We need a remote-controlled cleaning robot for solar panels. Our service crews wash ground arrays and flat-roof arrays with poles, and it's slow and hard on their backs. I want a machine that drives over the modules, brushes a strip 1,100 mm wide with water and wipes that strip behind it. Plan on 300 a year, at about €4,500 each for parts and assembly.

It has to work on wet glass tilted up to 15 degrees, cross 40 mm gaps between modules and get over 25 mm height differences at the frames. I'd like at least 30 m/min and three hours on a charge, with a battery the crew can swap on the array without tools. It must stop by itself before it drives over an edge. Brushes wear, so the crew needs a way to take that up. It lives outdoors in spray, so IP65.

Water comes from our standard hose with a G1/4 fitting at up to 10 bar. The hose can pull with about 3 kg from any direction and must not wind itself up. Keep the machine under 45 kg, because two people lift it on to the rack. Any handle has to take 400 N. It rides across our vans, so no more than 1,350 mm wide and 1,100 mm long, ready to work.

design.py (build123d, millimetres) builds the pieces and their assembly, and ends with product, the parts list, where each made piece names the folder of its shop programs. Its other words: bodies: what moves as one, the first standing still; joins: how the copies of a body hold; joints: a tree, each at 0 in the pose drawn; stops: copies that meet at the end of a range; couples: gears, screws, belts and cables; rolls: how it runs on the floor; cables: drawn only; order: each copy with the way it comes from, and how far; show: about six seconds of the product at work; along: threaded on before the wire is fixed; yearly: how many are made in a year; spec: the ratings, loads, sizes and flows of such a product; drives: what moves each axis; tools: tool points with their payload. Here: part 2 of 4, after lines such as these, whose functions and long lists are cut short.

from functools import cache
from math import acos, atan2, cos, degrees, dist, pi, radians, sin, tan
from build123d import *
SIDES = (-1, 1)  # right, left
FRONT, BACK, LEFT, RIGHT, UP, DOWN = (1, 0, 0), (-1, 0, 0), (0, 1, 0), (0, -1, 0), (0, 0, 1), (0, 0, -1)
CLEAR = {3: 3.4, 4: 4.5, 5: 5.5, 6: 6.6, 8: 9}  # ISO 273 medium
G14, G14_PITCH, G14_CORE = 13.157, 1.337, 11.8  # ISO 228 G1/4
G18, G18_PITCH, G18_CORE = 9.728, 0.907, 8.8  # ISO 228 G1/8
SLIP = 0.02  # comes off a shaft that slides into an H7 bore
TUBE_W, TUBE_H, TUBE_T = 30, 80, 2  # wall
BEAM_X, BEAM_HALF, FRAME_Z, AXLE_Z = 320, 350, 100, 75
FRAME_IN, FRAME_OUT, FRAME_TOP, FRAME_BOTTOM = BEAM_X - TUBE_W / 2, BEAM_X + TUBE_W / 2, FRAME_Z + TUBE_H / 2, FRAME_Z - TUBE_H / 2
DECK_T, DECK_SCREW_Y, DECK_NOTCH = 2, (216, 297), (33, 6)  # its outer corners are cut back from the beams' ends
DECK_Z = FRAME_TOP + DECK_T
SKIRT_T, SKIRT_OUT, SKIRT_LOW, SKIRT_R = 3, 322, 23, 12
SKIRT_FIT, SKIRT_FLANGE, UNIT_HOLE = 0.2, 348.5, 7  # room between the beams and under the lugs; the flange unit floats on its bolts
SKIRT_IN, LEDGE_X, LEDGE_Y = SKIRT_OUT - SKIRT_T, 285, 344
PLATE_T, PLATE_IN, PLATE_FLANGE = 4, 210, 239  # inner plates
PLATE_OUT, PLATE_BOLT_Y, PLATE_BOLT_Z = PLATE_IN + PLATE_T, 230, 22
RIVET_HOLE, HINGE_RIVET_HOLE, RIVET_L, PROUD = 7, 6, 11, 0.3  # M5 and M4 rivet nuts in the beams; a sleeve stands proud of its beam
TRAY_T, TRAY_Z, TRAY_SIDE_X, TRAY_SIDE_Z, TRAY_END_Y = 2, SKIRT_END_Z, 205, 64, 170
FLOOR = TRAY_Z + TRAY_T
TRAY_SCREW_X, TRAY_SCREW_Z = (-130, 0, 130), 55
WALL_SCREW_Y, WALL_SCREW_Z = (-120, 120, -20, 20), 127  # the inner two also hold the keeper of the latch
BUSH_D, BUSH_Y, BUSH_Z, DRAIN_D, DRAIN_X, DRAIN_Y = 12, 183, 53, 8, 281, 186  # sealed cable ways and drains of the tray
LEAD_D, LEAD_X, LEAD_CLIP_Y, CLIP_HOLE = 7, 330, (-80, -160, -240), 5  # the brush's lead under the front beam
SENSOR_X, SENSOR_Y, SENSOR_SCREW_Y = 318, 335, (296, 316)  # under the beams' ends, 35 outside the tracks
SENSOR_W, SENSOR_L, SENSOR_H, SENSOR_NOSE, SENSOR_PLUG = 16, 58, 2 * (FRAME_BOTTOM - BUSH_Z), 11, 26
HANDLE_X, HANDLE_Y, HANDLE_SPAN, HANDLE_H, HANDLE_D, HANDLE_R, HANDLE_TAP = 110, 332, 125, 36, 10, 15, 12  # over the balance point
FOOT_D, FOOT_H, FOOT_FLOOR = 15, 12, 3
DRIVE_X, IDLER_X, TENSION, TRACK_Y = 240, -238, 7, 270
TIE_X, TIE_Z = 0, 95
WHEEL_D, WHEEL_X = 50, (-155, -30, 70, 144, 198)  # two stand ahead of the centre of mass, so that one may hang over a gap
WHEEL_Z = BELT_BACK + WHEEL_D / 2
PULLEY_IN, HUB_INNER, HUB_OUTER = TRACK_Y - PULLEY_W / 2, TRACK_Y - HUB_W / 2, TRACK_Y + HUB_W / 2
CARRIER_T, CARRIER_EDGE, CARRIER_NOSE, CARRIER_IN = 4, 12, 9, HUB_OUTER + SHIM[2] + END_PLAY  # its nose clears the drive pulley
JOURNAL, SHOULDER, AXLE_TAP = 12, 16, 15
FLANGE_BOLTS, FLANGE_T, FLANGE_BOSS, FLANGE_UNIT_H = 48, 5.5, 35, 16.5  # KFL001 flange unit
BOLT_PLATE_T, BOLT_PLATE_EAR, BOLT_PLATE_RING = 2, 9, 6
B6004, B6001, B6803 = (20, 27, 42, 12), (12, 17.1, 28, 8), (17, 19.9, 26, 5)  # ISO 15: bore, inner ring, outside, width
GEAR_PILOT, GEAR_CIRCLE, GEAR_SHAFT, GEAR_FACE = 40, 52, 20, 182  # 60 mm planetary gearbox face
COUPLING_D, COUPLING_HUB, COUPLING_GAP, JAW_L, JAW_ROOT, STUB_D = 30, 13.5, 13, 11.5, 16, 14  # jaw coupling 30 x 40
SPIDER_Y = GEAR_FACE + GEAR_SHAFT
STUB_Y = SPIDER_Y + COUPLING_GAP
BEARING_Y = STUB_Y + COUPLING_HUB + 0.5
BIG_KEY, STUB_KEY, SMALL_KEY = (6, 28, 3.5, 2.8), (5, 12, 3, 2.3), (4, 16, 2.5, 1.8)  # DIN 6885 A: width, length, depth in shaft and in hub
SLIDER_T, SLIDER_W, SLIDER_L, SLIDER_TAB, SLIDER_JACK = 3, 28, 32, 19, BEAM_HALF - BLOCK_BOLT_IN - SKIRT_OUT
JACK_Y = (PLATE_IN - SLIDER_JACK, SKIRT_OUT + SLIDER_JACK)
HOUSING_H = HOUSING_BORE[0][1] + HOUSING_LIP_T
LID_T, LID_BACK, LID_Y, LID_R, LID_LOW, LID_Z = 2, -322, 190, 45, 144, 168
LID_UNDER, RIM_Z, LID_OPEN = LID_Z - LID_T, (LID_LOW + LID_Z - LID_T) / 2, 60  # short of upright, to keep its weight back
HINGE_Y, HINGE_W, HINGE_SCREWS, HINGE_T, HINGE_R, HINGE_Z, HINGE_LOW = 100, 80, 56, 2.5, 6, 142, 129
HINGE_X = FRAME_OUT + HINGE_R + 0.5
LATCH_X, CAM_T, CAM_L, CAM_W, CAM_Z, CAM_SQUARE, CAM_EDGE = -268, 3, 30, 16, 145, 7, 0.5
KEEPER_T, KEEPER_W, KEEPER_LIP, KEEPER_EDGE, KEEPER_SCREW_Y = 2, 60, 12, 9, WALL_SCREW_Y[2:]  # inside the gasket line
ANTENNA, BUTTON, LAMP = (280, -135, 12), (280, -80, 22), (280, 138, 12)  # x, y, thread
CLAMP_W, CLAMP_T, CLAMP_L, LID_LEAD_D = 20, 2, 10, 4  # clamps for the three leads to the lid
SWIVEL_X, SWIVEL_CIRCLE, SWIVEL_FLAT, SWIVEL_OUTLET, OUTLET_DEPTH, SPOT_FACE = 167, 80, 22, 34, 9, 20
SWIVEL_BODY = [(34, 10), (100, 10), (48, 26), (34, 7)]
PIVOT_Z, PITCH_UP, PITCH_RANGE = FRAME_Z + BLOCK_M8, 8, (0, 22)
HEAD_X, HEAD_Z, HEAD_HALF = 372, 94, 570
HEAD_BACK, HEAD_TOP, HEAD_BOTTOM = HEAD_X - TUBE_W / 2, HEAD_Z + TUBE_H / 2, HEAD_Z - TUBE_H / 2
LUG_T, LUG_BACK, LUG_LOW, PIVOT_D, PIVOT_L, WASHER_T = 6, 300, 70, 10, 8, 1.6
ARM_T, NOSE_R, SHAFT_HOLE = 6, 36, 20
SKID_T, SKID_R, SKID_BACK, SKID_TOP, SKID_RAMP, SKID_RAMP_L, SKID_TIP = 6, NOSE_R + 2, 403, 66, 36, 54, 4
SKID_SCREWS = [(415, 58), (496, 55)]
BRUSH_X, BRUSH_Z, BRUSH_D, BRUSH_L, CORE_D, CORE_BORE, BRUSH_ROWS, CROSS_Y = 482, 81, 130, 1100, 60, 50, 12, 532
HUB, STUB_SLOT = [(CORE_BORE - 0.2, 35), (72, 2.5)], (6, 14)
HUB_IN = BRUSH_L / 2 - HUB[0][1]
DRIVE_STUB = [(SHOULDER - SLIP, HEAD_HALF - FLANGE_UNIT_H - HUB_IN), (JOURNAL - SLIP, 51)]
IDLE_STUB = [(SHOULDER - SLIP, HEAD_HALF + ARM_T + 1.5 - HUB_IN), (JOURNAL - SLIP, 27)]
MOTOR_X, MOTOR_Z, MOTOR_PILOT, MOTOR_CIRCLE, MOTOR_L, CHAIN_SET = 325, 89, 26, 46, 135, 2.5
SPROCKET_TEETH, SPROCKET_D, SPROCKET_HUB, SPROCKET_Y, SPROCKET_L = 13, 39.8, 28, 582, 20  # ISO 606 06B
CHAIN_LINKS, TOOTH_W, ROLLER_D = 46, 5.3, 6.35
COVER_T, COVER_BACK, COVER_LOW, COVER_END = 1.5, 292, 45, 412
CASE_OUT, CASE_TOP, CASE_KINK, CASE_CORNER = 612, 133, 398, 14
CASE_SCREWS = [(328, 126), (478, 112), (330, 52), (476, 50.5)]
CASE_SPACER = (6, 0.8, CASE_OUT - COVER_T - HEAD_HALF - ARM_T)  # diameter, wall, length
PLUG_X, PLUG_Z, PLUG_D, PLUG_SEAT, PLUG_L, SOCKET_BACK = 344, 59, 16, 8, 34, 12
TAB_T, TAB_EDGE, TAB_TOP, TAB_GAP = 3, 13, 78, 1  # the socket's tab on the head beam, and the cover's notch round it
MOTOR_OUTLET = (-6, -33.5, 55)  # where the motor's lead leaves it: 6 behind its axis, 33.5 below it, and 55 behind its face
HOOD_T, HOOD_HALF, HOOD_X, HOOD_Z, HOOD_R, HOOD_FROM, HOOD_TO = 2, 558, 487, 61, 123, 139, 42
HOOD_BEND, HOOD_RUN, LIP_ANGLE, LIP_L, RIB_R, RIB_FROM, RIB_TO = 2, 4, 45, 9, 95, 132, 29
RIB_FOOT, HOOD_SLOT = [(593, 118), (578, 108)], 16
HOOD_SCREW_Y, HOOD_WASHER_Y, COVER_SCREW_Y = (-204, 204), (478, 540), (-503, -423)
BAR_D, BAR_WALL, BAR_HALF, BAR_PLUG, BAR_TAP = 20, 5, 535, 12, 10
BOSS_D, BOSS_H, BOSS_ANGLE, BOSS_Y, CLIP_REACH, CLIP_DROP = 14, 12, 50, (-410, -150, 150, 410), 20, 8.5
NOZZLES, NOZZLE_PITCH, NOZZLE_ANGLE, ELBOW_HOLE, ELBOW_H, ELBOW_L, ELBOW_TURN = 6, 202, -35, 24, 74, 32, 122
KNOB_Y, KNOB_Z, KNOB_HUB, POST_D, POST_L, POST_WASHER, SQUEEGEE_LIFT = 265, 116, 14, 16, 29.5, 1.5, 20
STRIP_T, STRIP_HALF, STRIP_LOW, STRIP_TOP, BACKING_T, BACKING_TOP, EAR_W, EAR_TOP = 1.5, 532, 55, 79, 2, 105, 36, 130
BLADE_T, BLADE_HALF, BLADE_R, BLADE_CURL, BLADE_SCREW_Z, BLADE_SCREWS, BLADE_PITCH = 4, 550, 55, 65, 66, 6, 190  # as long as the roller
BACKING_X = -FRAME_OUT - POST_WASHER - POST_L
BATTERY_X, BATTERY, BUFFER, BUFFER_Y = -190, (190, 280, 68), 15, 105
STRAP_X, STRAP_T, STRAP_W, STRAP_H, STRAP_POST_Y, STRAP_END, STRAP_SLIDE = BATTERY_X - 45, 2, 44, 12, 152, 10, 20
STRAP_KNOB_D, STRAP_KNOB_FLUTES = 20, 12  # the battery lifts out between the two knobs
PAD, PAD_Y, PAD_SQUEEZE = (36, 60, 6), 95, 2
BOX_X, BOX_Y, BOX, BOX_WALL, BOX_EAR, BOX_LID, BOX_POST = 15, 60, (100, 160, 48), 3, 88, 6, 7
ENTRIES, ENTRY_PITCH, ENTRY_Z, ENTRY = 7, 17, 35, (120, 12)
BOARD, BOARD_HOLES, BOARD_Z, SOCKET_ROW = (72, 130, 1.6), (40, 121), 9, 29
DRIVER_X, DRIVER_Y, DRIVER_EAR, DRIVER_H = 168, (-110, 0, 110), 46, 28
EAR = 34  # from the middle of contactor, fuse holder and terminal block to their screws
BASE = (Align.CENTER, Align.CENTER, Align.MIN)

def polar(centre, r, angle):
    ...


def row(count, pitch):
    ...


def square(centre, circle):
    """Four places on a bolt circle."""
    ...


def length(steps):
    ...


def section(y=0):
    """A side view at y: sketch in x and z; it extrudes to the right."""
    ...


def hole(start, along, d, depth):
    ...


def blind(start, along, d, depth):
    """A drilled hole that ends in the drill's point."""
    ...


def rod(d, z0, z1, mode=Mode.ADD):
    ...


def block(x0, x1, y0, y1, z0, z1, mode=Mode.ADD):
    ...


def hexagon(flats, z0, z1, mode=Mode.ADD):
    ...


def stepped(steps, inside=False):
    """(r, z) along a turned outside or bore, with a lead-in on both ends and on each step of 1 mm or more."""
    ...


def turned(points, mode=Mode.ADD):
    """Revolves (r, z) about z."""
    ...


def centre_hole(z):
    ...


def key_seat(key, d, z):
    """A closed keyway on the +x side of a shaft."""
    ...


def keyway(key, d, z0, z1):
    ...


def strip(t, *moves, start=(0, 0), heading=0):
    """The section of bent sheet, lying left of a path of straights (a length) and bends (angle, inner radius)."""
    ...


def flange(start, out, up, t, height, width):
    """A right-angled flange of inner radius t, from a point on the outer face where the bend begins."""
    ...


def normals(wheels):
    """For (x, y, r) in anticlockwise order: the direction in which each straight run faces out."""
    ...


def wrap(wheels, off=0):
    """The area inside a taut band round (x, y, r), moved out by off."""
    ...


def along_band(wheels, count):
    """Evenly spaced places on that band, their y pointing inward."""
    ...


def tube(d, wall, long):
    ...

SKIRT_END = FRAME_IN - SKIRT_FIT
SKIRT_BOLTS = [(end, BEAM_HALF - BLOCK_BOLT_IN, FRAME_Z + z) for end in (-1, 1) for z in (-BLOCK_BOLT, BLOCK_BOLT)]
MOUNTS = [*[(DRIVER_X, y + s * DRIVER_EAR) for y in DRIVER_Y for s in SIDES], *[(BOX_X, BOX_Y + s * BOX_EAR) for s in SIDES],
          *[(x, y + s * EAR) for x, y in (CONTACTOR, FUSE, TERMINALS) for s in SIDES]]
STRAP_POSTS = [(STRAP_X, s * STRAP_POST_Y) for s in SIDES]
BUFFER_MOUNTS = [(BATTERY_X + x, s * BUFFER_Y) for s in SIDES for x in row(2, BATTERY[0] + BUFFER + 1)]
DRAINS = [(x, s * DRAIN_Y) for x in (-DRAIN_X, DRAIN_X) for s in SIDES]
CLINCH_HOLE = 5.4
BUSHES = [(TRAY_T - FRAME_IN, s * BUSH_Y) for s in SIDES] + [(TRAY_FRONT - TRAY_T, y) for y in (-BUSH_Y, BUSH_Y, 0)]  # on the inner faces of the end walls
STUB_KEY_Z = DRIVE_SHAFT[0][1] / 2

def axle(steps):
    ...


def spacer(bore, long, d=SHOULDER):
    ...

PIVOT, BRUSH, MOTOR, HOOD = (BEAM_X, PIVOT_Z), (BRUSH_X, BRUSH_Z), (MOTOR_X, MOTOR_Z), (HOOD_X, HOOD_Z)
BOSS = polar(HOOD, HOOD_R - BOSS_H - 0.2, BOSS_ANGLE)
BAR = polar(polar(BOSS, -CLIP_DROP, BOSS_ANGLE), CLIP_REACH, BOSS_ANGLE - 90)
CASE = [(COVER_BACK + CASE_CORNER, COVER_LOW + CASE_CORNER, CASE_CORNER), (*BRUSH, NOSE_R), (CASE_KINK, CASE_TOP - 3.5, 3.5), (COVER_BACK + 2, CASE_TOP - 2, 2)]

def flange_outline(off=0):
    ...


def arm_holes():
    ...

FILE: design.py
def make_skid():
    """Inside each arm: with the brush down it rides up a step, and keeps arms and chain case off the glass."""
    with BuildPart() as skid:
        heel = polar(BRUSH, SKID_R, SKID_RAMP - 90)
        tip = polar(polar(heel, SKID_RAMP_L, SKID_RAMP), SKID_TIP, SKID_RAMP + 90)
        with BuildSketch(section()):
            add(wrap([(SKID_BACK, BRUSH_Z - SKID_R + 10, 10), (*BRUSH, SKID_R), (*tip, SKID_TIP), (*BRUSH, SKID_R)]))
            Polygon((HEAD_X, SKID_TOP), (BRUSH_X, SKID_TOP), (BRUSH_X, tip[1] + SKID_TIP), (tip[0], tip[1] + SKID_TIP), (tip[0], HEAD_TOP), (HEAD_X, HEAD_TOP),
                    align=None, mode=Mode.SUBTRACT)
            with Locations(BRUSH):
                add(flange_outline(1.5), mode=Mode.SUBTRACT)
            with Locations(*SKID_SCREWS):
                Circle(CLEAR[5] / 2, mode=Mode.SUBTRACT)
        extrude(amount=SKID_T / 2, both=True)
    return skid.part


def make_idle_arm():
    with BuildPart() as arm:
        with BuildSketch(section(HEAD_HALF + ARM_T)):
            add(wrap([(HEAD_BACK + 3, HEAD_BOTTOM + 3, 3), (*BRUSH, NOSE_R), (HEAD_BACK + TUBE_W, HEAD_TOP - 3, 3), (HEAD_BACK + 3, HEAD_TOP - 3, 3)]))
            arm_holes()
        extrude(amount=ARM_T)
    return arm.part


def make_drive_arm():
    with BuildPart() as arm:
        with BuildSketch(section(-HEAD_HALF)):
            add(wrap(CASE))
            arm_holes()
            with Locations(MOTOR):
                SlotCenterToCenter(2 * CHAIN_SET, MOTOR_PILOT + 0.4, mode=Mode.SUBTRACT)
            with Locations(*square(MOTOR, MOTOR_CIRCLE)):
                SlotCenterToCenter(2 * CHAIN_SET, CLEAR[5], mode=Mode.SUBTRACT)
            with Locations(*CASE_SCREWS):
                Circle(4 / 2, mode=Mode.SUBTRACT)
        extrude(amount=ARM_T)
    return arm.part


def make_case_rim():
    """Runs from the upper rear corner of the chain case down, round the nose and back along the top."""
    with BuildPart() as rim:
        turns = normals(CASE)
        slope = dist(*[polar(wheel, wheel[2], turns[1]) for wheel in CASE[1:3]])
        band = strip(COVER_T, CASE_TOP - 2 - CASE[0][1], (90, CASE_CORNER - COVER_T), BRUSH_X - CASE[0][0], ((turns[1] - turns[0]) % 360, NOSE_R - COVER_T),
                     slope, ((turns[2] - turns[1]) % 360, CASE[2][2] - COVER_T), CASE_KINK - COVER_BACK - 2, start=(COVER_BACK, CASE_TOP - 2), heading=-90)
        extrude(section(-HEAD_HALF - ARM_T) * band, CASE_OUT - COVER_T - HEAD_HALF - ARM_T, dir=RIGHT)
    return rim.part


def make_case_face():
    with BuildPart() as face:
        with BuildSketch(section(COVER_T - CASE_OUT)):
            add(wrap(CASE))
            with Locations(*CASE_SCREWS):
                Circle(CLEAR[4] / 2, mode=Mode.SUBTRACT)
        extrude(amount=COVER_T)
    return face.part


def make_case_spacer():
    return tube(*CASE_SPACER)


def make_socket_tab():
    """Welded to the head beam, it holds the socket of the brush motor's lead."""
    with BuildPart() as tab:
        with BuildSketch(section(-COVER_END)):
            back, low = PLUG_X - TAB_EDGE, PLUG_Z - TAB_EDGE
            with Locations((back, low)):
                Rectangle(HEAD_BACK - back, TAB_TOP - low, align=Align.MIN)
            with Locations((PLUG_X, PLUG_Z)):
                Circle(PLUG_D / 2 + 0.15, mode=Mode.SUBTRACT)
        extrude(amount=TAB_T)
    return tab.part


def make_motor_cover():
    """Its end wall is notched round the socket's tab: it comes off backward, and no lead is tied to it."""
    with BuildPart() as cover:
        t, top, root = COVER_T, HEAD_TOP + HOOD_T + COVER_T, -COVER_END - 2 * COVER_T
        front, wall = HEAD_BACK - 3.5, top - COVER_LOW
        channel = strip(t, HEAD_X + 11 - COVER_BACK - 2 * t, (90, t), wall - 4 * t, (90, t), front - COVER_BACK - 2 * t, start=(HEAD_X + 11, top), heading=180)
        extrude(section(root - t) * channel, HEAD_HALF - 0.5 + root - t, dir=RIGHT)
        block(COVER_BACK, COVER_BACK + t, root - t, root, COVER_LOW + 4, top - 4)
        flange((COVER_BACK, root, COVER_LOW + wall / 2), LEFT, FRONT, t, front - COVER_BACK, wall - 8)
        for y in COVER_SCREW_Y:
            hole((HEAD_X, y, top), DOWN, CLEAR[5], t)
        block(PLUG_X - TAB_EDGE - TAB_GAP, front, -COVER_END - t, -COVER_END, COVER_LOW, TAB_TOP + TAB_GAP, Mode.SUBTRACT)
    return cover.part


def hood_section():
    slope = HOOD_FROM - 90
    x, z = polar(HOOD, HOOD_R, HOOD_FROM)
    rise, setback = (z - HEAD_TOP) / sin(radians(slope)), (HOOD_BEND + HOOD_T) * tan(radians(slope / 2))
    flat = x - rise * cos(radians(slope)) - setback - HEAD_BACK
    return strip(HOOD_T, flat, (slope, HOOD_BEND), rise - setback, (HOOD_TO - HOOD_FROM, HOOD_R), HOOD_RUN, (LIP_ANGLE, HOOD_BEND), LIP_L, start=(HEAD_BACK, HEAD_TOP))


ELBOW_ANGLE = degrees(acos((BAR[0] - HOOD_X) / (HOOD_R + HOOD_T / 2)))


def make_hood():
    with BuildPart() as hood:
        extrude(section() * hood_section(), HOOD_HALF, both=True)
        for y in (*HOOD_SCREW_Y, *COVER_SCREW_Y):
            hole((HEAD_X, y, HEAD_TOP), UP, CLEAR[6], HOOD_T)
        with BuildSketch(Plane.XY.offset(HEAD_TOP)):
            with Locations(*[(HEAD_X, y + (HOOD_SLOT - CLEAR[6]) / 2) for y in HOOD_WASHER_Y]):
                SlotOverall(HOOD_SLOT, CLEAR[6], rotation=90)
        extrude(amount=HOOD_T, mode=Mode.SUBTRACT)
        x, z = polar(HOOD, HOOD_R - 2, ELBOW_ANGLE)
        hole((x, 0, z), (x - HOOD_X, 0, z - HOOD_Z), ELBOW_HOLE, 5)
    return hood.part


def make_hood_rib():
    with BuildPart() as rib:
        first, last = polar(HOOD, HOOD_R, HOOD_FROM), polar(HOOD, HOOD_R, HOOD_TO)
        setback = (HOOD_BEND + HOOD_T) * tan(radians(LIP_ANGLE / 2))
        knee = polar(last, HOOD_RUN + setback, HOOD_TO - 90)
        with BuildSketch(section()):
            with BuildLine():
                ThreePointArc(first, polar(HOOD, HOOD_R, 90), last)
                Polyline(last, knee, polar(knee, LIP_L + setback, HOOD_TO - 90 + LIP_ANGLE), *RIB_FOOT, polar(HOOD, RIB_R, RIB_TO))
                ThreePointArc(*[polar(HOOD, RIB_R, angle) for angle in (RIB_TO, 90, RIB_FROM)])
                Polyline(polar(HOOD, RIB_R, RIB_FROM), polar(first, -8, HOOD_FROM - 90), first)
            make_face()
        extrude(amount=HOOD_T / 2, both=True)
    return rib.part


def make_clip_boss():
    return spacer(5, BOSS_H, BOSS_D)


NOZZLE_WAY = (cos(radians(NOZZLE_ANGLE)), 0, sin(radians(NOZZLE_ANGLE)))
BAR_PORTS = [*[(y, NOZZLE_WAY) for y in row(NOZZLES, NOZZLE_PITCH)], (0, UP)]


def make_spray_bar():
    """Tapped G1/8 for the nozzles and the elbow, M12 x 1 for the end plugs."""
    with BuildPart() as bar:
        with BuildSketch(Plane.XZ):
            Circle(BAR_D / 2)
            Circle(BAR_D / 2 - BAR_WALL, mode=Mode.SUBTRACT)
        extrude(amount=BAR_HALF, both=True)
        for y, way in BAR_PORTS:
            hole((0, y, 0), way, G18, BAR_D)
        for s in SIDES:
            blind((0, s * BAR_HALF, 0), (0, -s, 0), BAR_PLUG - 1, BAR_TAP + 3)
            hole((0, s * BAR_HALF, 0), (0, -s, 0), BAR_PLUG, BAR_TAP)
    return bar.part


def make_brush_hub():
    with BuildPart() as hub:
        turned(stepped(HUB))
        turned(stepped([(SHOULDER, length(HUB))], inside=True), Mode.SUBTRACT)
        hole((0, 0, CROSS_Y - HUB_IN), FRONT, CLEAR[5], CORE_BORE)
        hole((0, 0, CROSS_Y - HUB_IN), BACK, 5, CORE_BORE)
    return hub.part


SPROCKET_KEY_Z = SPROCKET_Y + SPROCKET_L / 2 - HUB_IN


def make_drive_stub():
    with BuildPart() as shaft:
        turned(stepped(DRIVE_STUB))
        centre_hole(length(DRIVE_STUB))
        hole((SHOULDER, 0, CROSS_Y - HUB_IN), BACK, 5.2, 2 * SHOULDER)
        key_seat(SMALL_KEY, JOURNAL, SPROCKET_KEY_Z)
    return shaft.part


def make_idle_stub():
    """The cross screw passes through a slot: this end of the roller floats 4 mm each way as its core warms and cools."""
    with BuildPart() as shaft:
        turned(stepped(IDLE_STUB))
        centre_hole(length(IDLE_STUB))
        with BuildSketch(Plane((0, 0, CROSS_Y - HUB_IN), x_dir=UP, z_dir=FRONT)):
            SlotOverall(STUB_SLOT[1], STUB_SLOT[0])
        extrude(amount=SHOULDER, both=True, mode=Mode.SUBTRACT)
    return shaft.part


def make_brush_roller():
    """Spiral rows of nylon tufts in a PVC core; each row is one strip."""
    twist = 360 * BRUSH_L / (2 * CROSS_Y)
    with BuildPart() as roller:
        with BuildSketch(Plane.XY.offset(-BRUSH_L / 2), mode=Mode.PRIVATE) as rows:
            edge = ((CORE_D / 2, -4), (BRUSH_D / 2, -7), (BRUSH_D / 2, 7), (CORE_D / 2, 4))
            Polygon(*[polar((0, 0), r, 360 * (k + 0.5) / BRUSH_ROWS - twist / 2 + angle) for k in range(BRUSH_ROWS) for r, angle in edge], align=None)
        add(Solid.extrude_linear_with_rotation(rows.sketch.face(), (0, 0, -BRUSH_L / 2), (0, 0, BRUSH_L), twist))
        rod(CORE_BORE, -BRUSH_L / 2, BRUSH_L / 2, Mode.SUBTRACT)
        for z in (-CROSS_Y, CROSS_Y):
            hole((0, 0, z), FRONT, CLEAR[5], CORE_D / 2 + 1)
    return roller.part


# ---------------------------------------------------------------- squeegee
def blade_holes():
    with Locations(*[(y, BLADE_SCREW_Z) for y in row(BLADE_SCREWS, BLADE_PITCH)]):
        Circle(CLEAR[5] / 2, mode=Mode.SUBTRACT)


def make_squeegee_backing():
    """Spring-hard, so that its free ends give to a knock and come back."""
    with BuildPart() as backing:
        with BuildSketch(Plane.YZ):
            with Locations((0, (STRIP_LOW + BACKING_TOP) / 2)):
                RectangleRounded(2 * STRIP_HALF, BACKING_TOP - STRIP_LOW, 8)
            with Locations(*[(s * KNOB_Y, BACKING_TOP) for s in SIDES]):
                RectangleRounded(EAR_W, 2 * (EAR_TOP - BACKING_TOP), 10)
            with Locations(*[(s * KNOB_Y, KNOB_Z - SQUEEGEE_LIFT / 2) for s in SIDES]):
                SlotOverall(SQUEEGEE_LIFT + 6.1, CLEAR[6], rotation=90, mode=Mode.SUBTRACT)
            blade_holes()
        extrude(amount=-BACKING_T)
    return backing.part


def make_squeegee_strip():
    with BuildPart() as clamp:
        with BuildSketch(Plane.YZ):
            with Locations((0, (STRIP_LOW + STRIP_TOP) / 2)):
                RectangleRounded(2 * STRIP_HALF, STRIP_TOP - STRIP_LOW, 2)
            blade_holes()
        extrude(amount=STRIP_T)
    return clamp.part


def make_squeegee_blade():
    """A flat strip, 11 mm wider than the gap: the glass bends its lip back, and so it presses. Drawn as it lies there."""
    with BuildPart() as blade:
        drop = (BLADE_R + BLADE_T) * sin(radians(BLADE_CURL))
        extrude(section() * strip(BLADE_T, STRIP_TOP - drop, (-BLADE_CURL, BLADE_R), start=(0, STRIP_TOP), heading=-90), BLADE_HALF, both=True)
        for y in row(BLADE_SCREWS, BLADE_PITCH):
            hole((0, y, BLADE_SCREW_Z), FRONT, CLEAR[5], BLADE_T)
    return blade.part


def make_squeegee_post():
    return spacer(6, POST_L, POST_D)


# ---------------------------------------------------------------- electrics
STRAP_RISE = BATTERY[2] + PAD[2] - PAD_SQUEEZE
STRAP_POST = [(SHOULDER, STRAP_RISE)]


def make_battery_strap():
    """A channel with open slots: with its two knobs eased it slides sideways and lifts off."""
    with BuildPart() as strap:
        t, leg = STRAP_T, STRAP_H - 2 * STRAP_T
        channel = strip(t, leg, (90, t), STRAP_W - 4 * t, (90, t), leg, start=(-STRAP_W / 2, STRAP_H), heading=-90)
        extrude(section() * channel, STRAP_POST_Y + STRAP_END, both=True)
        with BuildSketch():
            with Locations(*[(0, s * STRAP_POST_Y) for s in SIDES]):
                SlotCenterToCenter(2 * STRAP_SLIDE, CLEAR[6], rotation=90)
        extrude(amount=t, mode=Mode.SUBTRACT)
    return strap.part


def make_strap_post():
    return axle(STRAP_POST)


def make_battery_pad():
    with BuildPart() as pad:
        Box(*PAD, align=BASE)
    return pad.part


def make_control_board():
    with BuildPart() as board:
        with BuildSketch():
            Rectangle(*BOARD[:2])
            with GridLocations(*BOARD_HOLES, 2, 2):
                Circle(3.2 / 2, mode=Mode.SUBTRACT)
        extrude(amount=BOARD[2])
    return board.part


# ---------------------------------------------------------------- bought units
def gearmotor_case(bodies, pilot, circle):
    """Its face is at z = 0; bodies: (diameter, length) of gearbox, motor and brake."""
    with BuildPart() as case:
        z = 0
        for d, long in bodies:
            rod(d, z - long, z)
            z -= long
        rod(pilot - SLIP, 0, 3)
        rod(JOURNAL + 0.1, -12, 3, Mode.SUBTRACT)
        for x, y in square((0, 0), circle):
            hole((x, y, 0), DOWN, 5, 12)
    return case.part


def gearmotor_shaft(long, key_z):
    with BuildPart() as shaft:
        turned([(r, z - 11.9) for r, z in stepped([(JOURNAL - SLIP, long + 11.9)])])
        with BuildSketch(Plane((0, 0, key_z), x_dir=UP, z_dir=FRONT)):
            SlotOverall(SMALL_KEY[1], SMALL_KEY[0])
        extrude(amount=JOURNAL / 2 - SMALL_KEY[2] + SMALL_KEY[0])
    return shaft.part


def make_track_motor():
    return gearmotor_case([(60, 62), (57, 78), (52, 32)], GEAR_PILOT, GEAR_CIRCLE)


def make_track_motor_shaft():
    return gearmotor_shaft(GEAR_SHAFT, GEAR_SHAFT - SMALL_KEY[1] / 2 - 0.5)


def sectors(inner, angles, z0, z1):
    """Eighths of the coupling's ring."""
    with BuildSketch(Plane.XY.offset(z0)) as ring:
        for angle in angles:
            Polygon((0, 0), polar((0, 0), COUPLING_D, angle - 22.5), polar((0, 0), COUPLING_D, angle + 22.5), align=None)
        Circle(COUPLING_D / 2, mode=Mode.INTERSECT)
        Circle(inner / 2, mode=Mode.SUBTRACT)
    extrude(ring.sketch, z1 - z0)


def coupling_hub(bore, key, jaws):
    """Its jaws stand on z = 0."""
    with BuildPart() as hub:
        rod(COUPLING_D, -COUPLING_HUB, 0)
        sectors(JAW_ROOT, jaws, 0, JAW_L)
        rod(bore, -COUPLING_HUB, 0, Mode.SUBTRACT)
        keyway(key, bore, -COUPLING_HUB, 0)
        hole((0, 0, -COUPLING_HUB / 2), LEFT, 5, COUPLING_D)
    return hub.part


def make_motor_hub():
    return coupling_hub(JOURNAL, SMALL_KEY, (0, 180))


def make_shaft_hub():
    return coupling_hub(STUB_D, STUB_KEY, (90, 270))


def make_coupling_spider():
    with BuildPart() as spider:
        rod(JAW_ROOT - 0.4, 0, COUPLING_GAP)
        sectors(JAW_ROOT - 2, (45, 135, 225, 315), 0, COUPLING_GAP)
        rod(10, 0, COUPLING_GAP, Mode.SUBTRACT)
    return spider.part


def make_brush_motor():
    """Its lead leaves by a sealed outlet underneath, and ends in the panel socket."""
    with BuildPart() as motor:
        add(gearmotor_case([(57, 45), (55, MOTOR_L - 45)], MOTOR_PILOT, MOTOR_CIRCLE))
        x, y, back = MOTOR_OUTLET
        block(x - 12, x, y - 5.5, y + 14, -back - 6, -back + 6)
    return motor.part


def make_brush_motor_shaft():
    return gearmotor_shaft(SPROCKET_Y + SPROCKET_L - HEAD_HALF, SPROCKET_Y + SPROCKET_L / 2 - HEAD_HALF)


def make_flange_housing():
    with BuildPart() as housing:
        extrude(flange_outline(), FLANGE_T)
        rod(FLANGE_BOSS, 0, 11.5)
        rod(19.2, 0, 11.5, Mode.SUBTRACT)
        for x in row(2, FLANGE_BOLTS):
            hole((x, 0, 0), UP, UNIT_HOLE, FLANGE_T)
    return housing.part


def make_flange_ring():
    with BuildPart() as ring:
        rod(19, 1.5, FLANGE_UNIT_H)
        rod(JOURNAL, 0, FLANGE_UNIT_H, Mode.SUBTRACT)
        hole((0, 0, 14), FRONT, 4, 10)
    return ring.part


@cache
def make_inner_ring(size):
    with BuildPart() as ring:
        rod(size[1], 0, size[3])
        rod(size[0], 0, size[3], Mode.SUBTRACT)
    return ring.part


@cache
def make_outer_ring(size):
    _, inner, outside, width = size
    with BuildPart() as ring:
        rod(outside, 0, width)
        rod(inner + 0.2, 0, width, Mode.SUBTRACT)
        for z in (0, width - 0.3):
            rod((inner + outside) / 2, z, z + 0.3, Mode.SUBTRACT)
    return ring.part


def make_key(key):
    with BuildPart() as part:
        with BuildSketch(Plane((0, 0, 0), x_dir=UP, z_dir=FRONT)):
            SlotOverall(key[1], key[0])
        extrude(amount=key[0])
    return part.part


def make_sprocket():
    with BuildPart() as sprocket:
        step = 360 / SPROCKET_TEETH
        with BuildSketch(Plane.XY.offset(SPROCKET_L - TOOTH_W)):
            tooth = ((SPROCKET_D / 2 - 1, -7.5), (SPROCKET_D / 2 + 1.8, -3), (SPROCKET_D / 2 + 1.8, 3), (SPROCKET_D / 2 - 1, 7.5))
            Polygon(*[polar((0, 0), r, step * (k + 0.5) + angle) for k in range(SPROCKET_TEETH) for r, angle in tooth], align=None)
            with PolarLocations(SPROCKET_D / 2, SPROCKET_TEETH):
                Circle(ROLLER_D / 2 + 0.05, mode=Mode.SUBTRACT)
        extrude(amount=TOOTH_W)
        rod(SPROCKET_HUB, 0, SPROCKET_L - TOOTH_W)
        rod(JOURNAL, 0, SPROCKET_L, Mode.SUBTRACT)
        keyway(SMALL_KEY, JOURNAL, 0, SPROCKET_L)
        hole((0, 0, 7), LEFT, 5, 20)
    return sprocket.part


def make_chain():
    """The rollers in mesh with the sprockets are left off."""
    wheels = [(*MOTOR, SPROCKET_D / 2), (*BRUSH, SPROCKET_D / 2)]
    pins = along_band(wheels, CHAIN_LINKS)
    with BuildPart() as chain:
        with BuildSketch(section(TOOTH_W / 2 + 2.5), section(-TOOTH_W / 2 - 0.1)):
            add(wrap(wheels, 4.1))
            add(wrap(wheels, -4.1), mode=Mode.SUBTRACT)
        extrude(amount=2.4)
        with BuildSketch(section()):
            with Locations(*[p for p in pins if all(dist(tuple(p.position)[:2], w[:2]) > w[2] + 5.5 for w in wheels)]):
                Circle(ROLLER_D / 2)
        extrude(amount=TOOTH_W / 2 + 1, both=True)
        with BuildSketch(section()):
            with Locations(*pins):
                Circle(1.6)
        extrude(amount=TOOTH_W / 2 + 3.5, both=True)
        for x, z, r in wheels:
            hole((x, TOOTH_W / 2 + 0.1, z), RIGHT, 2 * r + 4.4, TOOTH_W + 0.2)
    return chain.part


def make_nozzle():
    with BuildPart() as nozzle:
        rod(G18, -BAR_WALL, 0)
        hexagon(14, 0, 9)
        turned([(5.5, 9), (5.5, 15), (4, 18)])
        rod(5, -BAR_WALL, 14, Mode.SUBTRACT)
        rod(1.2, 14, 18, Mode.SUBTRACT)
        block(-0.6, 0.6, -6, 6, 16, 18, Mode.SUBTRACT)
    return nozzle.part


def make_bar_plug():
    with BuildPart() as plug:
        rod(BAR_PLUG, -8, 0)
        rod(17, 0, 3)
        hexagon(6, -3, 3, Mode.SUBTRACT)
    return plug.part

def make_bar_clip():
    with BuildPart() as clip:
        block(-6, CLIP_REACH, -6, 6, 0, 2)
        with BuildSketch(section()):
            with Locations((CLIP_REACH, CLIP_DROP)):
                Circle(BAR_D / 2 + 2)
        extrude(amount=6, both=True)
        hole((CLIP_REACH, 6, CLIP_DROP), RIGHT, BAR_D, 12)
        rod(CLEAR[5], 0, 2, Mode.SUBTRACT)
    return clip.part


def make_hood_elbow():
    with BuildPart() as elbow:
        rod(G18, -BAR_WALL, 0)
        rod(12, 0, 29)
        hexagon(19, 29, 35)
        rod(22, 35, ELBOW_H - 8)
        with Locations((0, 0, ELBOW_H - 8)):
            Sphere(11)
        with BuildSketch(Plane((0, 0, ELBOW_H - 8), z_dir=FRONT)):
            Circle(10.5)
        extrude(amount=ELBOW_L - 3)
        with BuildSketch(Plane((ELBOW_L - 3, 0, ELBOW_H - 8), z_dir=FRONT)):
            Circle(12)
        extrude(amount=3)
        rod(6.5, -BAR_WALL, ELBOW_H - 5, Mode.SUBTRACT)
        hole((0, 0, ELBOW_H - 8), FRONT, 9, ELBOW_L)
        hole((ELBOW_L, 0, ELBOW_H - 8), BACK, 14.1, 18)
    return elbow.part


def make_outlet_fitting():
    with BuildPart() as fitting:
        rod(G14, -7, 0)
        rod(18, 0, 3)
        hexagon(21, 3, 17)
        rod(17, 17, 19)
        rod(24, 19, 22)
        rod(9, -7, 22, Mode.SUBTRACT)
        rod(14.1, 6, 22, Mode.SUBTRACT)
    return fitting.part


def hinge_leaf(z, knuckles):
    """About its pin, along y; z: where its screws stand."""
    with BuildPart() as leaf:
        x, way = FRAME_OUT - HINGE_X, 1 if z > 0 else -1
        block(x, x + HINGE_T, -HINGE_W / 2, HINGE_W / 2, *sorted((way * (HINGE_R + 0.2), z + way * 7)))
        for y0, y1 in knuckles:
            block(x + 0.6, x + HINGE_T, y0, y1, *sorted((0, way * (HINGE_R + 1))))
            with BuildSketch(section(y1)):
                Circle(HINGE_R)
            extrude(amount=y1 - y0)
            if z < 0:
                with Locations(Rot(0, LID_OPEN - 90, 0)):
                    block(0, HINGE_R + 3, y0, y1, -2, -x - HINGE_T)  # stop
        for y in row(2, HINGE_SCREWS):
            hole((x, y, z), FRONT, CLEAR[4], HINGE_T)
        with BuildSketch(section()):
            Circle(3 if z < 0 else 3.02)
        extrude(amount=HINGE_W / 2, both=True, mode=Mode.ADD if z < 0 else Mode.SUBTRACT)
    return leaf.part


def make_hinge_base():
    return hinge_leaf(HINGE_LOW - HINGE_Z, [(-HINGE_W / 2, -HINGE_W / 4 - 0.1), (HINGE_W / 4 + 0.1, HINGE_W / 2)])


def make_hinge_leaf():
    return hinge_leaf(RIM_Z - HINGE_Z, [(-HINGE_W / 4, HINGE_W / 4)])


def make_latch_body():
    with BuildPart() as latch:
        with BuildSketch():
            SlotOverall(84, 30, rotation=90)
        extrude(amount=5)
        fillet(latch.edges().group_by(Axis.Z)[-1], 2)
        with BuildSketch(Plane.XY.offset(4)):  # the gap round the flush lever
            SlotOverall(68, 20, rotation=90)
            SlotOverall(66, 18, rotation=90, mode=Mode.SUBTRACT)
            with Locations((0, 20)):  # and round the button that frees it
                Circle(7)
                Circle(6, mode=Mode.SUBTRACT)
        extrude(amount=1, mode=Mode.SUBTRACT)
        rod(22, CAM_Z + CAM_T + 0.2 - LID_Z, 0)
        rod(12.1, -25, 5, Mode.SUBTRACT)
        rod(15.1, 2, 5, Mode.SUBTRACT)
    return latch.part


def make_latch_spindle():
    with BuildPart() as spindle:
        low = CAM_Z - LID_Z
        rod(15, 2, 5)
        rod(12, low + CAM_T, 2)
        block(-CAM_SQUARE / 2, CAM_SQUARE / 2, -CAM_SQUARE / 2, CAM_SQUARE / 2, low + 0.2, low + CAM_T)
        block(-1, 1, -5, 5, 3, 5, Mode.SUBTRACT)
        rod(5, low, low + 12, Mode.SUBTRACT)
    return spindle.part


def make_latch_cam():
    """The ramp round its edge draws the lid down as it turns in under the keeper."""
    with BuildPart() as cam:
        with BuildSketch(Plane.XY.offset(CAM_EDGE)) as outline:
            with Locations(((CAM_W / 2 - CAM_L) / 2, 0)):
                SlotOverall(CAM_L + CAM_W / 2, CAM_W)
        extrude(amount=-CAM_EDGE)
        extrude(outline.sketch, CAM_T - CAM_EDGE, taper=61)
        rod(CAM_W - 1, 0, CAM_T)
        side = CAM_SQUARE / 2 + 0.1
        block(-side, side, -side, side, 0, CAM_T, Mode.SUBTRACT)
    return cam.part


def make_antenna():
    with BuildPart() as antenna:
        with BuildSketch():
            RectangleRounded(36, 36, 4)
        extrude(amount=8)
        fillet(antenna.edges().group_by(Axis.Z)[-1], 1.5)
        rod(22, 7.5, 8, Mode.SUBTRACT)
        rod(ANTENNA[2], -12, 0)
    return antenna.part


def make_power_button():
    with BuildPart() as button:
        turned([(18, 0), (18, 2), (13, 5), (10, 5), (10, 4), (9, 4), (9, 6)])
        rod(BUTTON[2], -14, 0)
        rod(16, -20, -14)
    return button.part


def make_status_lamp():
    with BuildPart() as lamp:
        turned([(8, 0), (8, 1.5), (4, 2.5), (3.5, 5), (2, 6.5)])
        rod(LAMP[2], -14, 0)
    return lamp.part


def make_star_knob():
    with BuildPart() as knob:
        rod(16, 0, KNOB_HUB)
        with BuildSketch(Plane.XY.offset(KNOB_HUB)):
            Circle(17)
            with PolarLocations(19, 7):
                Circle(5, mode=Mode.SUBTRACT)
        extrude(amount=12)
        rod(6, -16, 0)
    return knob.part


def make_strap_knob():
    """Eased, it stays on its post while the battery is changed."""
    with BuildPart() as knob:
        rod(12, 0, KNOB_HUB)
        with BuildSketch(Plane.XY.offset(KNOB_HUB)):
            Circle(STRAP_KNOB_D / 2)
            with PolarLocations(STRAP_KNOB_D / 2 + 1, STRAP_KNOB_FLUTES):
                Circle(2, mode=Mode.SUBTRACT)
        extrude(amount=12)
        rod(6, -16, 0)
    return knob.part


def make_edge_sensor():
    """It looks along z, with its keyed M8 plug in place."""
    with BuildPart() as sensor:
        tail = SENSOR_NOSE - SENSOR_L
        with BuildSketch():
            with Locations((tail + SENSOR_L / 2, 0)):
                RectangleRounded(SENSOR_L, SENSOR_W, 2)
            with Locations(*[(y - SENSOR_Y, 0) for y in SENSOR_SCREW_Y]):
                Circle(CLEAR[4] / 2, mode=Mode.SUBTRACT)
        extrude(amount=SENSOR_H)
        rod(12, SENSOR_H - 0.5, SENSOR_H, Mode.SUBTRACT)
        with BuildSketch(Plane((tail, 0, SENSOR_H / 2), z_dir=BACK)):
            Circle(4.5)
        extrude(amount=SENSOR_PLUG)
    return sensor.part


def snap_stem(d, wall):
    """(r, z) of a stem that snaps through a wall under z = 0."""
    return [(d / 2 - 0.4, -wall - 2), (d / 2 + 0.4, -wall - 0.1), (d / 2, -wall - 0.1), (d / 2, 0)]


def make_cable_bush(bore):
    with BuildPart() as bush:
        turned([*snap_stem(BUSH_D, TRAY_T), (BUSH_D / 2 + 1.5, 0), (BUSH_D / 2 + 1.5, 1)])
        rod(bore, -TRAY_T - 2, 1, Mode.SUBTRACT)
    return bush.part


def make_drain_valve():
    """Its lips let water out of the bay and none in; they are drawn shut."""
    with BuildPart() as valve:
        turned([*snap_stem(DRAIN_D, TRAY_T), (DRAIN_D / 2 + 2, 0), (DRAIN_D / 2 + 2, 0.6)])
        rod(DRAIN_D - 3, -TRAY_T - 1, 0.6, Mode.SUBTRACT)
    return valve.part


def make_lead_clip():
    with BuildPart() as clip:
        drop = FRAME_BOTTOM - BUSH_Z
        turned([*snap_stem(CLIP_HOLE, TUBE_T), (4, 0), (4, 2.5)])
        with BuildSketch(section()):
            with Locations((0, drop)):
                Circle(LEAD_D / 2 + 1.5)
                Circle(LEAD_D / 2, mode=Mode.SUBTRACT)
        extrude(amount=3, both=True)
    return clip.part


def make_lead_clamp():
    """Stuck on at z = 0; up to three leads lie side by side in it, along y."""
    with BuildPart() as clamp:
        half = 3 * LID_LEAD_D / 2
        with BuildSketch():
            RectangleRounded(CLAMP_W, CLAMP_W, 2)
        extrude(amount=CLAMP_T)
        block(-half - CLAMP_T, half + CLAMP_T, -CLAMP_L / 2, CLAMP_L / 2, CLAMP_T, 2 * CLAMP_T + LID_LEAD_D)
        block(-half, half, -CLAMP_L / 2, CLAMP_L / 2, CLAMP_T, CLAMP_T + LID_LEAD_D, Mode.SUBTRACT)
    return clamp.part


def make_brush_socket():
    """Moulded on the motor's lead; it goes through its tab from behind."""
    with BuildPart() as socket:
        turned([(4.5, -SOCKET_BACK), (6.5, -8), (6.5, -2), (10, -2), (10, 0), (PLUG_D / 2, 0), (PLUG_D / 2, PLUG_SEAT + 7)])
    return socket.part


def make_brush_plug():
    """Its ring screws on to the socket."""
    with BuildPart() as plug:
        turned([(9.5, 0), (9.5, 16), (8, 17), (8, 28), (5.5, PLUG_L)])
        rod(PLUG_D, 0, 7, Mode.SUBTRACT)
    return plug.part


def make_battery():
    with BuildPart() as pack:
        with BuildSketch():
            RectangleRounded(*BATTERY[:2], 8)
        extrude(amount=BATTERY[2])
        block(BATTERY[0] / 2, BATTERY[0] / 2 + 6, -137, -103, 40, 60)  # socket
        with BuildSketch(Plane.YZ):  # carrying handle
            with Locations((0, BATTERY[2])):
                RectangleRounded(130, 64, 16)
                RectangleRounded(114, 48, 8, mode=Mode.SUBTRACT)
        extrude(amount=10, both=True)
    return pack.part


def make_battery_buffer():
    with BuildPart() as buffer:
        rod(BUFFER, 0, BUFFER)
        rod(4, -6, 0)
    return buffer.part


def make_battery_plug():
    with BuildPart() as plug:
        block(0, 16, -15, 15, -8, 8)
        for y in row(2, 15):
            hole((0, y, 0), FRONT, 5.4, 16)
    return plug.part


def eared(width, long, height, ear, terminals=()):
    """A sealed unit with a screw ear at each end; on top are its keyed, sealed sockets with their plugs in place."""
    with BuildPart() as unit:
        with BuildSketch():
            RectangleRounded(width, 2 * ear + 12, 4)
            with Locations((0, -ear), (0, ear)):
                Circle(CLEAR[4] / 2, mode=Mode.SUBTRACT)
        extrude(amount=BOX_WALL)
        with BuildSketch():
            RectangleRounded(width, long, 4)
        extrude(amount=height - 6)
        for x, y in terminals:
            block(x - 6, x + 6, y - 6, y + 6, height - 6, height)
    return unit.part


def make_motor_driver():
    return eared(60, 78, DRIVER_H, DRIVER_EAR, [(-20, -20), (-20, 20), (20, 0)])


def make_contactor():
    return eared(40, 52, 44, EAR, [(-10, -16), (10, -16), (0, 16)])


def make_fuse_holder():
    return eared(24, 54, 26, EAR, [(0, -18), (0, 0), (0, 18)])


def make_terminal_block():
    return eared(36, 54, 26, EAR, [(x, y) for x in (-9, 9) for y in (-18, 0, 18)])


def make_receiver():
    with BuildPart() as receiver:
        Box(26, 46, 14, align=BASE)
    return receiver.part


BOX_CORNERS = [(x, y) for x in row(2, BOX[0] - 2 * BOX_POST) for y in row(2, BOX[1] - 2 * BOX_POST)]
BOARD_POSTS = [(x, y) for x in row(2, BOARD_HOLES[0]) for y in row(2, BOARD_HOLES[1])]


def make_control_box():
    with BuildPart() as box:
        with BuildSketch():
            RectangleRounded(*BOX[:2], 6)
        extrude(amount=BOX[2])
        block(-20, 20, -BOX_EAR - 7, BOX_EAR + 7, 0, BOX_WALL)
        with BuildSketch(Plane.XY.offset(BOX_WALL)):
            Rectangle(BOX[0] - 2 * BOX_WALL, BOX[1] - 2 * BOX_WALL)
            with Locations(*BOX_CORNERS):
                Rectangle(10, 10, mode=Mode.SUBTRACT)
        extrude(amount=BOX[2], mode=Mode.SUBTRACT)
        with Locations(*BOARD_POSTS):
            rod(7, 0, BOARD_Z)
            rod(3, 2, BOARD_Z, Mode.SUBTRACT)
        with Locations(*BOX_CORNERS):
            rod(4, BOX[2] - 10, BOX[2], Mode.SUBTRACT)
        for s in SIDES:
            hole((0, s * BOX_EAR, 0), UP, CLEAR[4], BOX_WALL)
        block(-BOX[0], BOX[0], -ENTRY[0] / 2, ENTRY[0] / 2, ENTRY_Z - ENTRY[1] / 2, ENTRY_Z + ENTRY[1] / 2, Mode.SUBTRACT)
    return box.part


def make_control_box_lid():
    with BuildPart() as lid:
        with BuildSketch():
            RectangleRounded(*BOX[:2], 6)
            with Locations(*BOX_CORNERS):
                Circle(CLEAR[4] / 2, mode=Mode.SUBTRACT)
        extrude(amount=BOX_LID)
        block(13 - BOX[0] / 2, BOX[0] / 2 - 13, BOX_WALL - BOX[1] / 2, BOX[1] / 2 - BOX_WALL, 0, BOX_LID - BOX_WALL, Mode.SUBTRACT)
    return lid.part


def make_cable_entry():
    with BuildPart() as entry:
        Box(ENTRY[0] + 6, ENTRY[1] + 6, 2, align=BASE)
        block(-ENTRY[0] / 2, ENTRY[0] / 2, -ENTRY[1] / 2, ENTRY[1] / 2, -BOX_WALL - 1, 0)
        for x in row(ENTRIES, ENTRY_PITCH):
            hole((x, 0, 2), DOWN, 4.4, BOX_WALL + 3)
    return entry.part


# ---------------------------------------------------------------- fasteners
KEY = {3: 2, 4: 2.5, 5: 3, 6: 4}


@cache
def make_button_screw(d, long):
    across, high = {3: (5.7, 1.65), 4: (7.6, 2.2), 5: (9.5, 2.75), 6: (10.5, 3.3)}[d]  # ISO 7380
    with BuildPart() as screw:
        turned([(d / 2 - 0.4, -long), (d / 2, 0.4 - long), (d / 2, 0), (across / 2, 0), (across / 2, 0.15 * high), (0.42 * across, 0.6 * high), (0.22 * across + 0.3, high)])
        hexagon(KEY[d], 0.4 * high, high, Mode.SUBTRACT)
    return screw.part


@cache
def make_cap_screw(d, long):
    across, key = {4: (7, 3), 5: (8.5, 4), 6: (10, 5), 8: (13, 6)}[d]  # ISO 4762
    with BuildPart() as screw:
        turned([(d / 2 - 0.5, -long), (d / 2, 0.5 - long), (d / 2, 0), (across / 2, 0), (across / 2, 0.9 * d), (0.45 * across, d)])
        hexagon(key, 0.45 * d, d, Mode.SUBTRACT)
    return screw.part


@cache
def make_set_screw(d, long):
    with BuildPart() as screw:
        turned([(d / 2 - 0.5, -long), (d / 2, 0.5 - long), (d / 2, 0)])
        hexagon(d / 2, -0.39 * long, 0, Mode.SUBTRACT)
    return screw.part


@cache
def make_hex_screw(d, long):
    flats, high = {5: (8, 3.5), 6: (10, 4)}[d]  # ISO 4017, threaded to the head
    with BuildPart() as screw:
        turned([(d / 2 - 0.5, -long), (d / 2, 0.5 - long), (d / 2, 0)])
        hexagon(flats, 0, high)
    return screw.part


def make_pivot_screw():
    """Its shoulder is longer than the lug is thick, so the head turns with the screw tight."""
    with BuildPart() as screw:  # the form of ISO 7379
        turned([(3.5, -13), (4, -12.5), (4, 0), (PIVOT_D / 2, 0), (PIVOT_D / 2, PIVOT_L), (8, PIVOT_L), (8, PIVOT_L + 6.3), (7.3, PIVOT_L + 7)])
        hexagon(5, PIVOT_L + 3, PIVOT_L + 7, Mode.SUBTRACT)
    return screw.part


@cache
def make_nut(d, flats, high, collar=0):
    with BuildPart() as nut:
        hexagon(flats, 0, high)
        if collar:
            rod(0.92 * flats, high, high + collar)
        rod(d, 0, high + collar, Mode.SUBTRACT)
    return nut.part


@cache
def make_washer(bore, outside, thick):
    with BuildPart() as washer:
        rod(outside, 0, thick)
        rod(bore, 0, thick, Mode.SUBTRACT)
    return washer.part


def make_clinch_nut():
    with BuildPart() as nut:
        rod(7.9, 0, 2)
        rod(CLINCH_HOLE, -0.9, 0)
        rod(4, -0.9, 2, Mode.SUBTRACT)
    return nut.part


def make_rivet_nut(d, outside):
    """Flush and knurled; the bulge that setting makes is left off."""
    with BuildPart() as nut:
        turned([(outside / 2 - 0.4, -RIVET_L), (outside / 2 + 0.02, 1 - RIVET_L), (outside / 2 + 0.02, 0)])
        rod(d, -RIVET_L, 0, Mode.SUBTRACT)
    return nut.part


def make_o_ring():
    with BuildPart() as ring:
        Torus(8, 0.75)
    return ring.part


# ---------------------------------------------------------------- places; where there are two sides, the right comes first
def at(x, y, z, axis=UP, x_dir=None):
    return Location(Plane((x, y, z), x_dir=x_dir or (LEFT if abs(axis[0]) > 0.99 else FRONT), z_dir=axis))


def pair(x, y, z, way=1, x_dir=None):
    """On both sides, pointing outward (way = 1) or inward (-1)."""
    return [at(x, s * y, z, (0, s * way, 0), x_dir) for s in SIDES]


def pairs(spots, y, way=1):
    return [at(x, s * y, z, (0, s * way, 0)) for s in SIDES for x, z in spots]


def in_head(*places):
    return [HEAD * place for place in places]


def on_key(places, r, z, turn=0):
    """Radially over the key or set-screw hole of each."""
    return [place * Rot(0, 0, turn) * at(r, 0, z, FRONT) for place in places]


HOME = Location()
HEAD = Pos(BEAM_X, 0, PIVOT_Z) * Rot(0, -PITCH_UP, 0) * Pos(-BEAM_X, 0, -PIVOT_Z)
ENDS = (-1, 1)  # rear, front
WHEELS = [(x, WHEEL_Z) for x in WHEEL_X]
AXLES = [*WHEELS, (TIE_X, TIE_Z)]
FLANGE_SPOTS = [(DRIVE_X + x, AXLE_Z) for x in row(2, FLANGE_BOLTS)]
BLADE_Y = row(BLADE_SCREWS, BLADE_PITCH)
BOSS_WAY, BOSS_ALONG = [(cos(radians(angle)), 0, sin(radians(angle))) for angle in (BOSS_ANGLE + 180, BOSS_ANGLE - 90)]
SWIVEL = at(SWIVEL_X, 0, LID_Z - SWIVEL_BODY[0][1])
BOX_AT = at(BOX_X, BOX_Y, FLOOR)
BRUSH_UNITS = in_head(at(BRUSH_X, -HEAD_HALF, BRUSH_Z, LEFT), at(BRUSH_X, HEAD_HALF + ARM_T, BRUSH_Z, LEFT))
BRUSH_ENDS = in_head(*pair(BRUSH_X, HUB_IN, BRUSH_Z))
BRUSH_SOCKET = HEAD * at(PLUG_X, -COVER_END - TAB_T, PLUG_Z, LEFT)
SPROCKETS = in_head(*[at(x, -SPROCKET_Y, z, RIGHT) for x, z in (MOTOR, BRUSH)])
TRACK_RINGS = pair(DRIVE_X, SKIRT_IN, AXLE_Z, -1, DOWN)
BRUSH_RINGS = [unit * Rot(0, 0, 90) for unit in BRUSH_UNITS]
IDLER_BEARINGS, WHEEL_BEARINGS = [[at(x, s * y, z, (0, s, 0)) for s in SIDES for x, z in spots for y in (HUB_INNER, HUB_OUTER - B6001[3])] for spots in ([(IDLER_X, AXLE_Z)], WHEELS)]
MOTOR_HUBS, SHAFT_HUBS = pair(DRIVE_X, SPIDER_Y, AXLE_Z), pair(DRIVE_X, STUB_Y, AXLE_Z, -1)
SENSOR_SCREWS = [(e * SENSOR_X, s * y) for e in ENDS for s in SIDES for y in SENSOR_SCREW_Y]
TRAY_BUSHES = [at(x, y, BUSH_Z, (-x / abs(x), 0, 0)) for x, y in BUSHES]
KNOB_SEATS = [*[at(BACKING_X - BACKING_T, s * KNOB_Y, KNOB_Z, BACK) for s in SIDES], *[at(x, y, FLOOR + STRAP_RISE + STRAP_T) for x, y in STRAP_POSTS]]
SWIVEL_BEARINGS = [SWIVEL * Pos(0, 0, z) for z in (0, length(SWIVEL_BODY) - B6803[3])]
SLIDERS = [at(IDLER_X, s * y, AXLE_Z, (0, s * way, 0)) for y, way in ((PLATE_IN, -1), (SKIRT_OUT, 1)) for s in SIDES]
HANDLE_FEET = [(HANDLE_X + x, s * HANDLE_Y) for s in SIDES for x in row(2, HANDLE_SPAN)]
CLIPS = in_head(*[at(BOSS[0], y, BOSS[1], BOSS_WAY, BOSS_ALONG) for y in BOSS_Y])
PLATE_BOLTS = [(e, s * PLATE_BOLT_Y, FRAME_Z + z) for e in ENDS for s in SIDES for z in (-PLATE_BOLT_Z, PLATE_BOLT_Z)]
BLOCK_BOLTS = [(e, s * y, z) for e, y, z in SKIRT_BOLTS[1:] for s in SIDES]  # the lower rear one is the jack screw

PLACES = {
    # frame
    "Floor tray": [HOME], "Right plate": [HOME], "Left plate": [HOME], "Right skirt": [HOME], "Left skirt": [HOME], "Side deck": [Rot(0, 0, 180), HOME],
    "Rear beam": [at(-BEAM_X, 0, FRAME_Z)], "Front beam": [at(BEAM_X, 0, FRAME_Z)],
    "End block": [p for e in ENDS for p in pair(e * BEAM_X, BEAM_HALF, FRAME_Z)],
    "Block bolt": [at(-FRAME_OUT, y, z, BACK) for _, y, z in BLOCK_BOLTS[:2]], "Front block bolt": [at(FRAME_OUT, y, z, FRONT) for _, y, z in BLOCK_BOLTS[2:]],
    "Block nut": [at(e * (SKIRT_END - SKIRT_T), y, z, (-e, 0, 0), UP) for e, y, z in BLOCK_BOLTS],
    "Rivet nut": [*[at(e * BEAM_X, s * y, FRAME_TOP) for e in ENDS for s in SIDES for y in DECK_SCREW_Y],
                  *[at(-FRAME_IN, y, WALL_SCREW_Z, FRONT) for y in WALL_SCREW_Y],
                  *in_head(*[at(HEAD_X, y, HEAD_TOP) for y in (*HOOD_SCREW_Y, *HOOD_WASHER_Y, *COVER_SCREW_Y)])],
    "Plate bolt": [at(e * (FRAME_OUT + PROUD), y, z, (e, 0, 0)) for e, y, z in PLATE_BOLTS],
    "Beam sleeve": [*[at(e * (FRAME_OUT + PROUD), y, z, (-e, 0, 0)) for e, y, z in PLATE_BOLTS], *[at(-FRAME_OUT - PROUD, s * JACK_Y[0], AXLE_Z, FRONT) for s in SIDES],
                    *[at(PROUD - FRAME_IN, s * KNOB_Y, KNOB_Z, BACK) for s in SIDES]],
    "Plate nut": [at(e * (FRAME_IN - PLATE_T), y, z, (-e, 0, 0)) for e, y, z in PLATE_BOLTS],
    "Tray screw": pairs([(x, TRAY_SCREW_Z) for x in TRAY_SCREW_X], PLATE_IN - TRAY_T, -1),
    "Wall screw": [at(TRAY_T - FRAME_IN + KEEPER_T * (y in KEEPER_SCREW_Y), y, WALL_SCREW_Z, FRONT) for y in WALL_SCREW_Y],
    "Latch keeper": [at(TRAY_T - FRAME_IN, 0, 0)], "Right sealant": [HOME], "Left sealant": [HOME],
    "Clinch nut": [at(x, y, TRAY_Z, DOWN) for x, y in (*MOUNTS, *BUFFER_MOUNTS)],
    "Deck screw": [at(e * BEAM_X, s * y, DECK_Z) for s in SIDES for e in ENDS for y in DECK_SCREW_Y],
    "Handle": [at(HANDLE_X, s * HANDLE_Y, DECK_Z + FOOT_FLOOR) for s in SIDES],
    "Handle foot": [at(x, y, DECK_Z) for x, y in HANDLE_FEET],
    "Handle screw": [at(x, y, FRAME_TOP - SKIRT_T, DOWN) for x, y in HANDLE_FEET],
    "Edge sensor": [at(e * SENSOR_X, s * SENSOR_Y, FRAME_BOTTOM, DOWN, (0, s, 0)) for e in ENDS for s in SIDES],
    "Sensor rivet nut": [at(x, y, FRAME_BOTTOM, DOWN) for x, y in SENSOR_SCREWS], "Sensor screw": [at(x, y, FRAME_BOTTOM - SENSOR_H, DOWN) for x, y in SENSOR_SCREWS],
    "Cable bush": TRAY_BUSHES[:-1], "Strain relief": TRAY_BUSHES[-1:], "Lead clip": [at(LEAD_X, y, FRAME_BOTTOM, DOWN) for y in LEAD_CLIP_Y],
    "Drain valve": [at(x, y, FLOOR) for x, y in DRAINS],
    # tracks
    "Track motor": pair(DRIVE_X, GEAR_FACE, AXLE_Z), "Track motor shaft": pair(DRIVE_X, GEAR_FACE, AXLE_Z), "Motor flange": pair(DRIVE_X, GEAR_FACE, AXLE_Z),
    "Motor hub": MOTOR_HUBS, "Coupling spider": MOTOR_HUBS, "Shaft hub": SHAFT_HUBS, "Coupling key": pair(DRIVE_X + STUB_D / 2 - STUB_KEY[2], STUB_Y + STUB_KEY_Z, AXLE_Z),
    "Bearing housing": pair(DRIVE_X, PLATE_OUT, AXLE_Z), "Drive shaft": pair(DRIVE_X, STUB_Y, AXLE_Z),
    "Drive bearing outer": pair(DRIVE_X, BEARING_Y, AXLE_Z), "Drive bearing inner": pair(DRIVE_X, BEARING_Y, AXLE_Z),
    "Housing screw": pairs(square((DRIVE_X, AXLE_Z), GEAR_CIRCLE), PLATE_OUT + HOUSING_H),
    "Pulley key": pair(DRIVE_X + 10 - BIG_KEY[2], TRACK_Y, AXLE_Z), "Drive pulley": pair(DRIVE_X, PULLEY_IN, AXLE_Z),
    "Set screw": [*on_key(pair(DRIVE_X, TRACK_Y, AXLE_Z), 10 - BIG_KEY[2] + BIG_KEY[0] + 8, 0), *on_key(SPROCKETS, (JOURNAL - SLIP) / 2 + 8, 7, 90),
                  *on_key(MOTOR_HUBS, (JOURNAL - SLIP) / 2 + 8, -COUPLING_HUB / 2, 90), *on_key(SHAFT_HUBS, (STUB_D - SLIP) / 2 + 8, -COUPLING_HUB / 2, 90)],
    "Flange housing": [*pair(DRIVE_X, SKIRT_IN, AXLE_Z, -1), *BRUSH_UNITS], "Flange ring": [*TRACK_RINGS, *BRUSH_RINGS],
    "Ring screw": on_key([*TRACK_RINGS, *BRUSH_RINGS], (JOURNAL - SLIP) / 2 + 4, 14),
    "Bolt plate": pair(DRIVE_X, SKIRT_IN - FLANGE_T, AXLE_Z, -1), "Flange bolt": pairs(FLANGE_SPOTS, SKIRT_IN - FLANGE_T - BOLT_PLATE_T, -1),
    "Flange washer": pairs(FLANGE_SPOTS, SKIRT_OUT), "Flange nut": pairs(FLANGE_SPOTS, SKIRT_OUT + WASHER_T),
    "Wheel axle": pairs(WHEELS, PLATE_OUT), "Road wheel": pairs(WHEELS, HUB_INNER), "Wheel shim": pairs(WHEELS, HUB_OUTER),
    "Wheel bearing outer": WHEEL_BEARINGS, "Wheel bearing inner": WHEEL_BEARINGS,
    "Inner axle screw": pairs(AXLES, PLATE_IN, -1), "Outer axle screw": pairs(WHEELS, CARRIER_IN + CARRIER_T),
    "Wheel carrier": [at(0, s * (CARRIER_IN + CARRIER_T / 2), 0) for s in SIDES],
    "Tie bar": pair(TIE_X, PLATE_OUT, TIE_Z), "Tie washer": pair(TIE_X, SKIRT_OUT, TIE_Z), "Tie bolt": pair(TIE_X, SKIRT_OUT + WASHER_T, TIE_Z),
    "Idler axle": pair(IDLER_X, PLATE_OUT, AXLE_Z), "Idler pulley": pair(IDLER_X, PULLEY_IN, AXLE_Z), "Idler spacer": pair(IDLER_X, HUB_OUTER, AXLE_Z),
    "Idler bearing outer": IDLER_BEARINGS, "Idler bearing inner": IDLER_BEARINGS,
    "Bearing spacer": [*pairs(WHEELS, HUB_INNER + B6001[3]), *pair(IDLER_X, HUB_INNER + B6001[3], AXLE_Z)],
    "Tension slider": SLIDERS, "Idler screw": [slider * Pos(0, 0, SLIDER_T) for slider in SLIDERS],
    "Slider nut": [slider * at(SLIDER_T - SLIDER_L, 0, SLIDER_JACK, FRONT) for slider in SLIDERS],
    "Jack screw": [at(-FRAME_OUT - rise, s * y, AXLE_Z, BACK) for y, rise in zip(JACK_Y, (PROUD, 0)) for s in SIDES],
    "Jack nut": [at(rise - FRAME_IN, s * y, AXLE_Z, FRONT, UP) for y, rise in zip(JACK_Y, (0, SKIRT_FIT + SKIRT_T)) for s in SIDES],
    "Track": [at(0, s * TRACK_Y, 0) for s in SIDES],
    # electrics
    "Battery": [at(BATTERY_X, 0, FLOOR)], "Battery strap": [at(STRAP_X, 0, FLOOR + STRAP_RISE)], "Strap post": [at(x, y, FLOOR) for x, y in STRAP_POSTS],
    "Battery pad": [at(STRAP_X, s * PAD_Y, FLOOR + STRAP_RISE - PAD[2]) for s in SIDES],
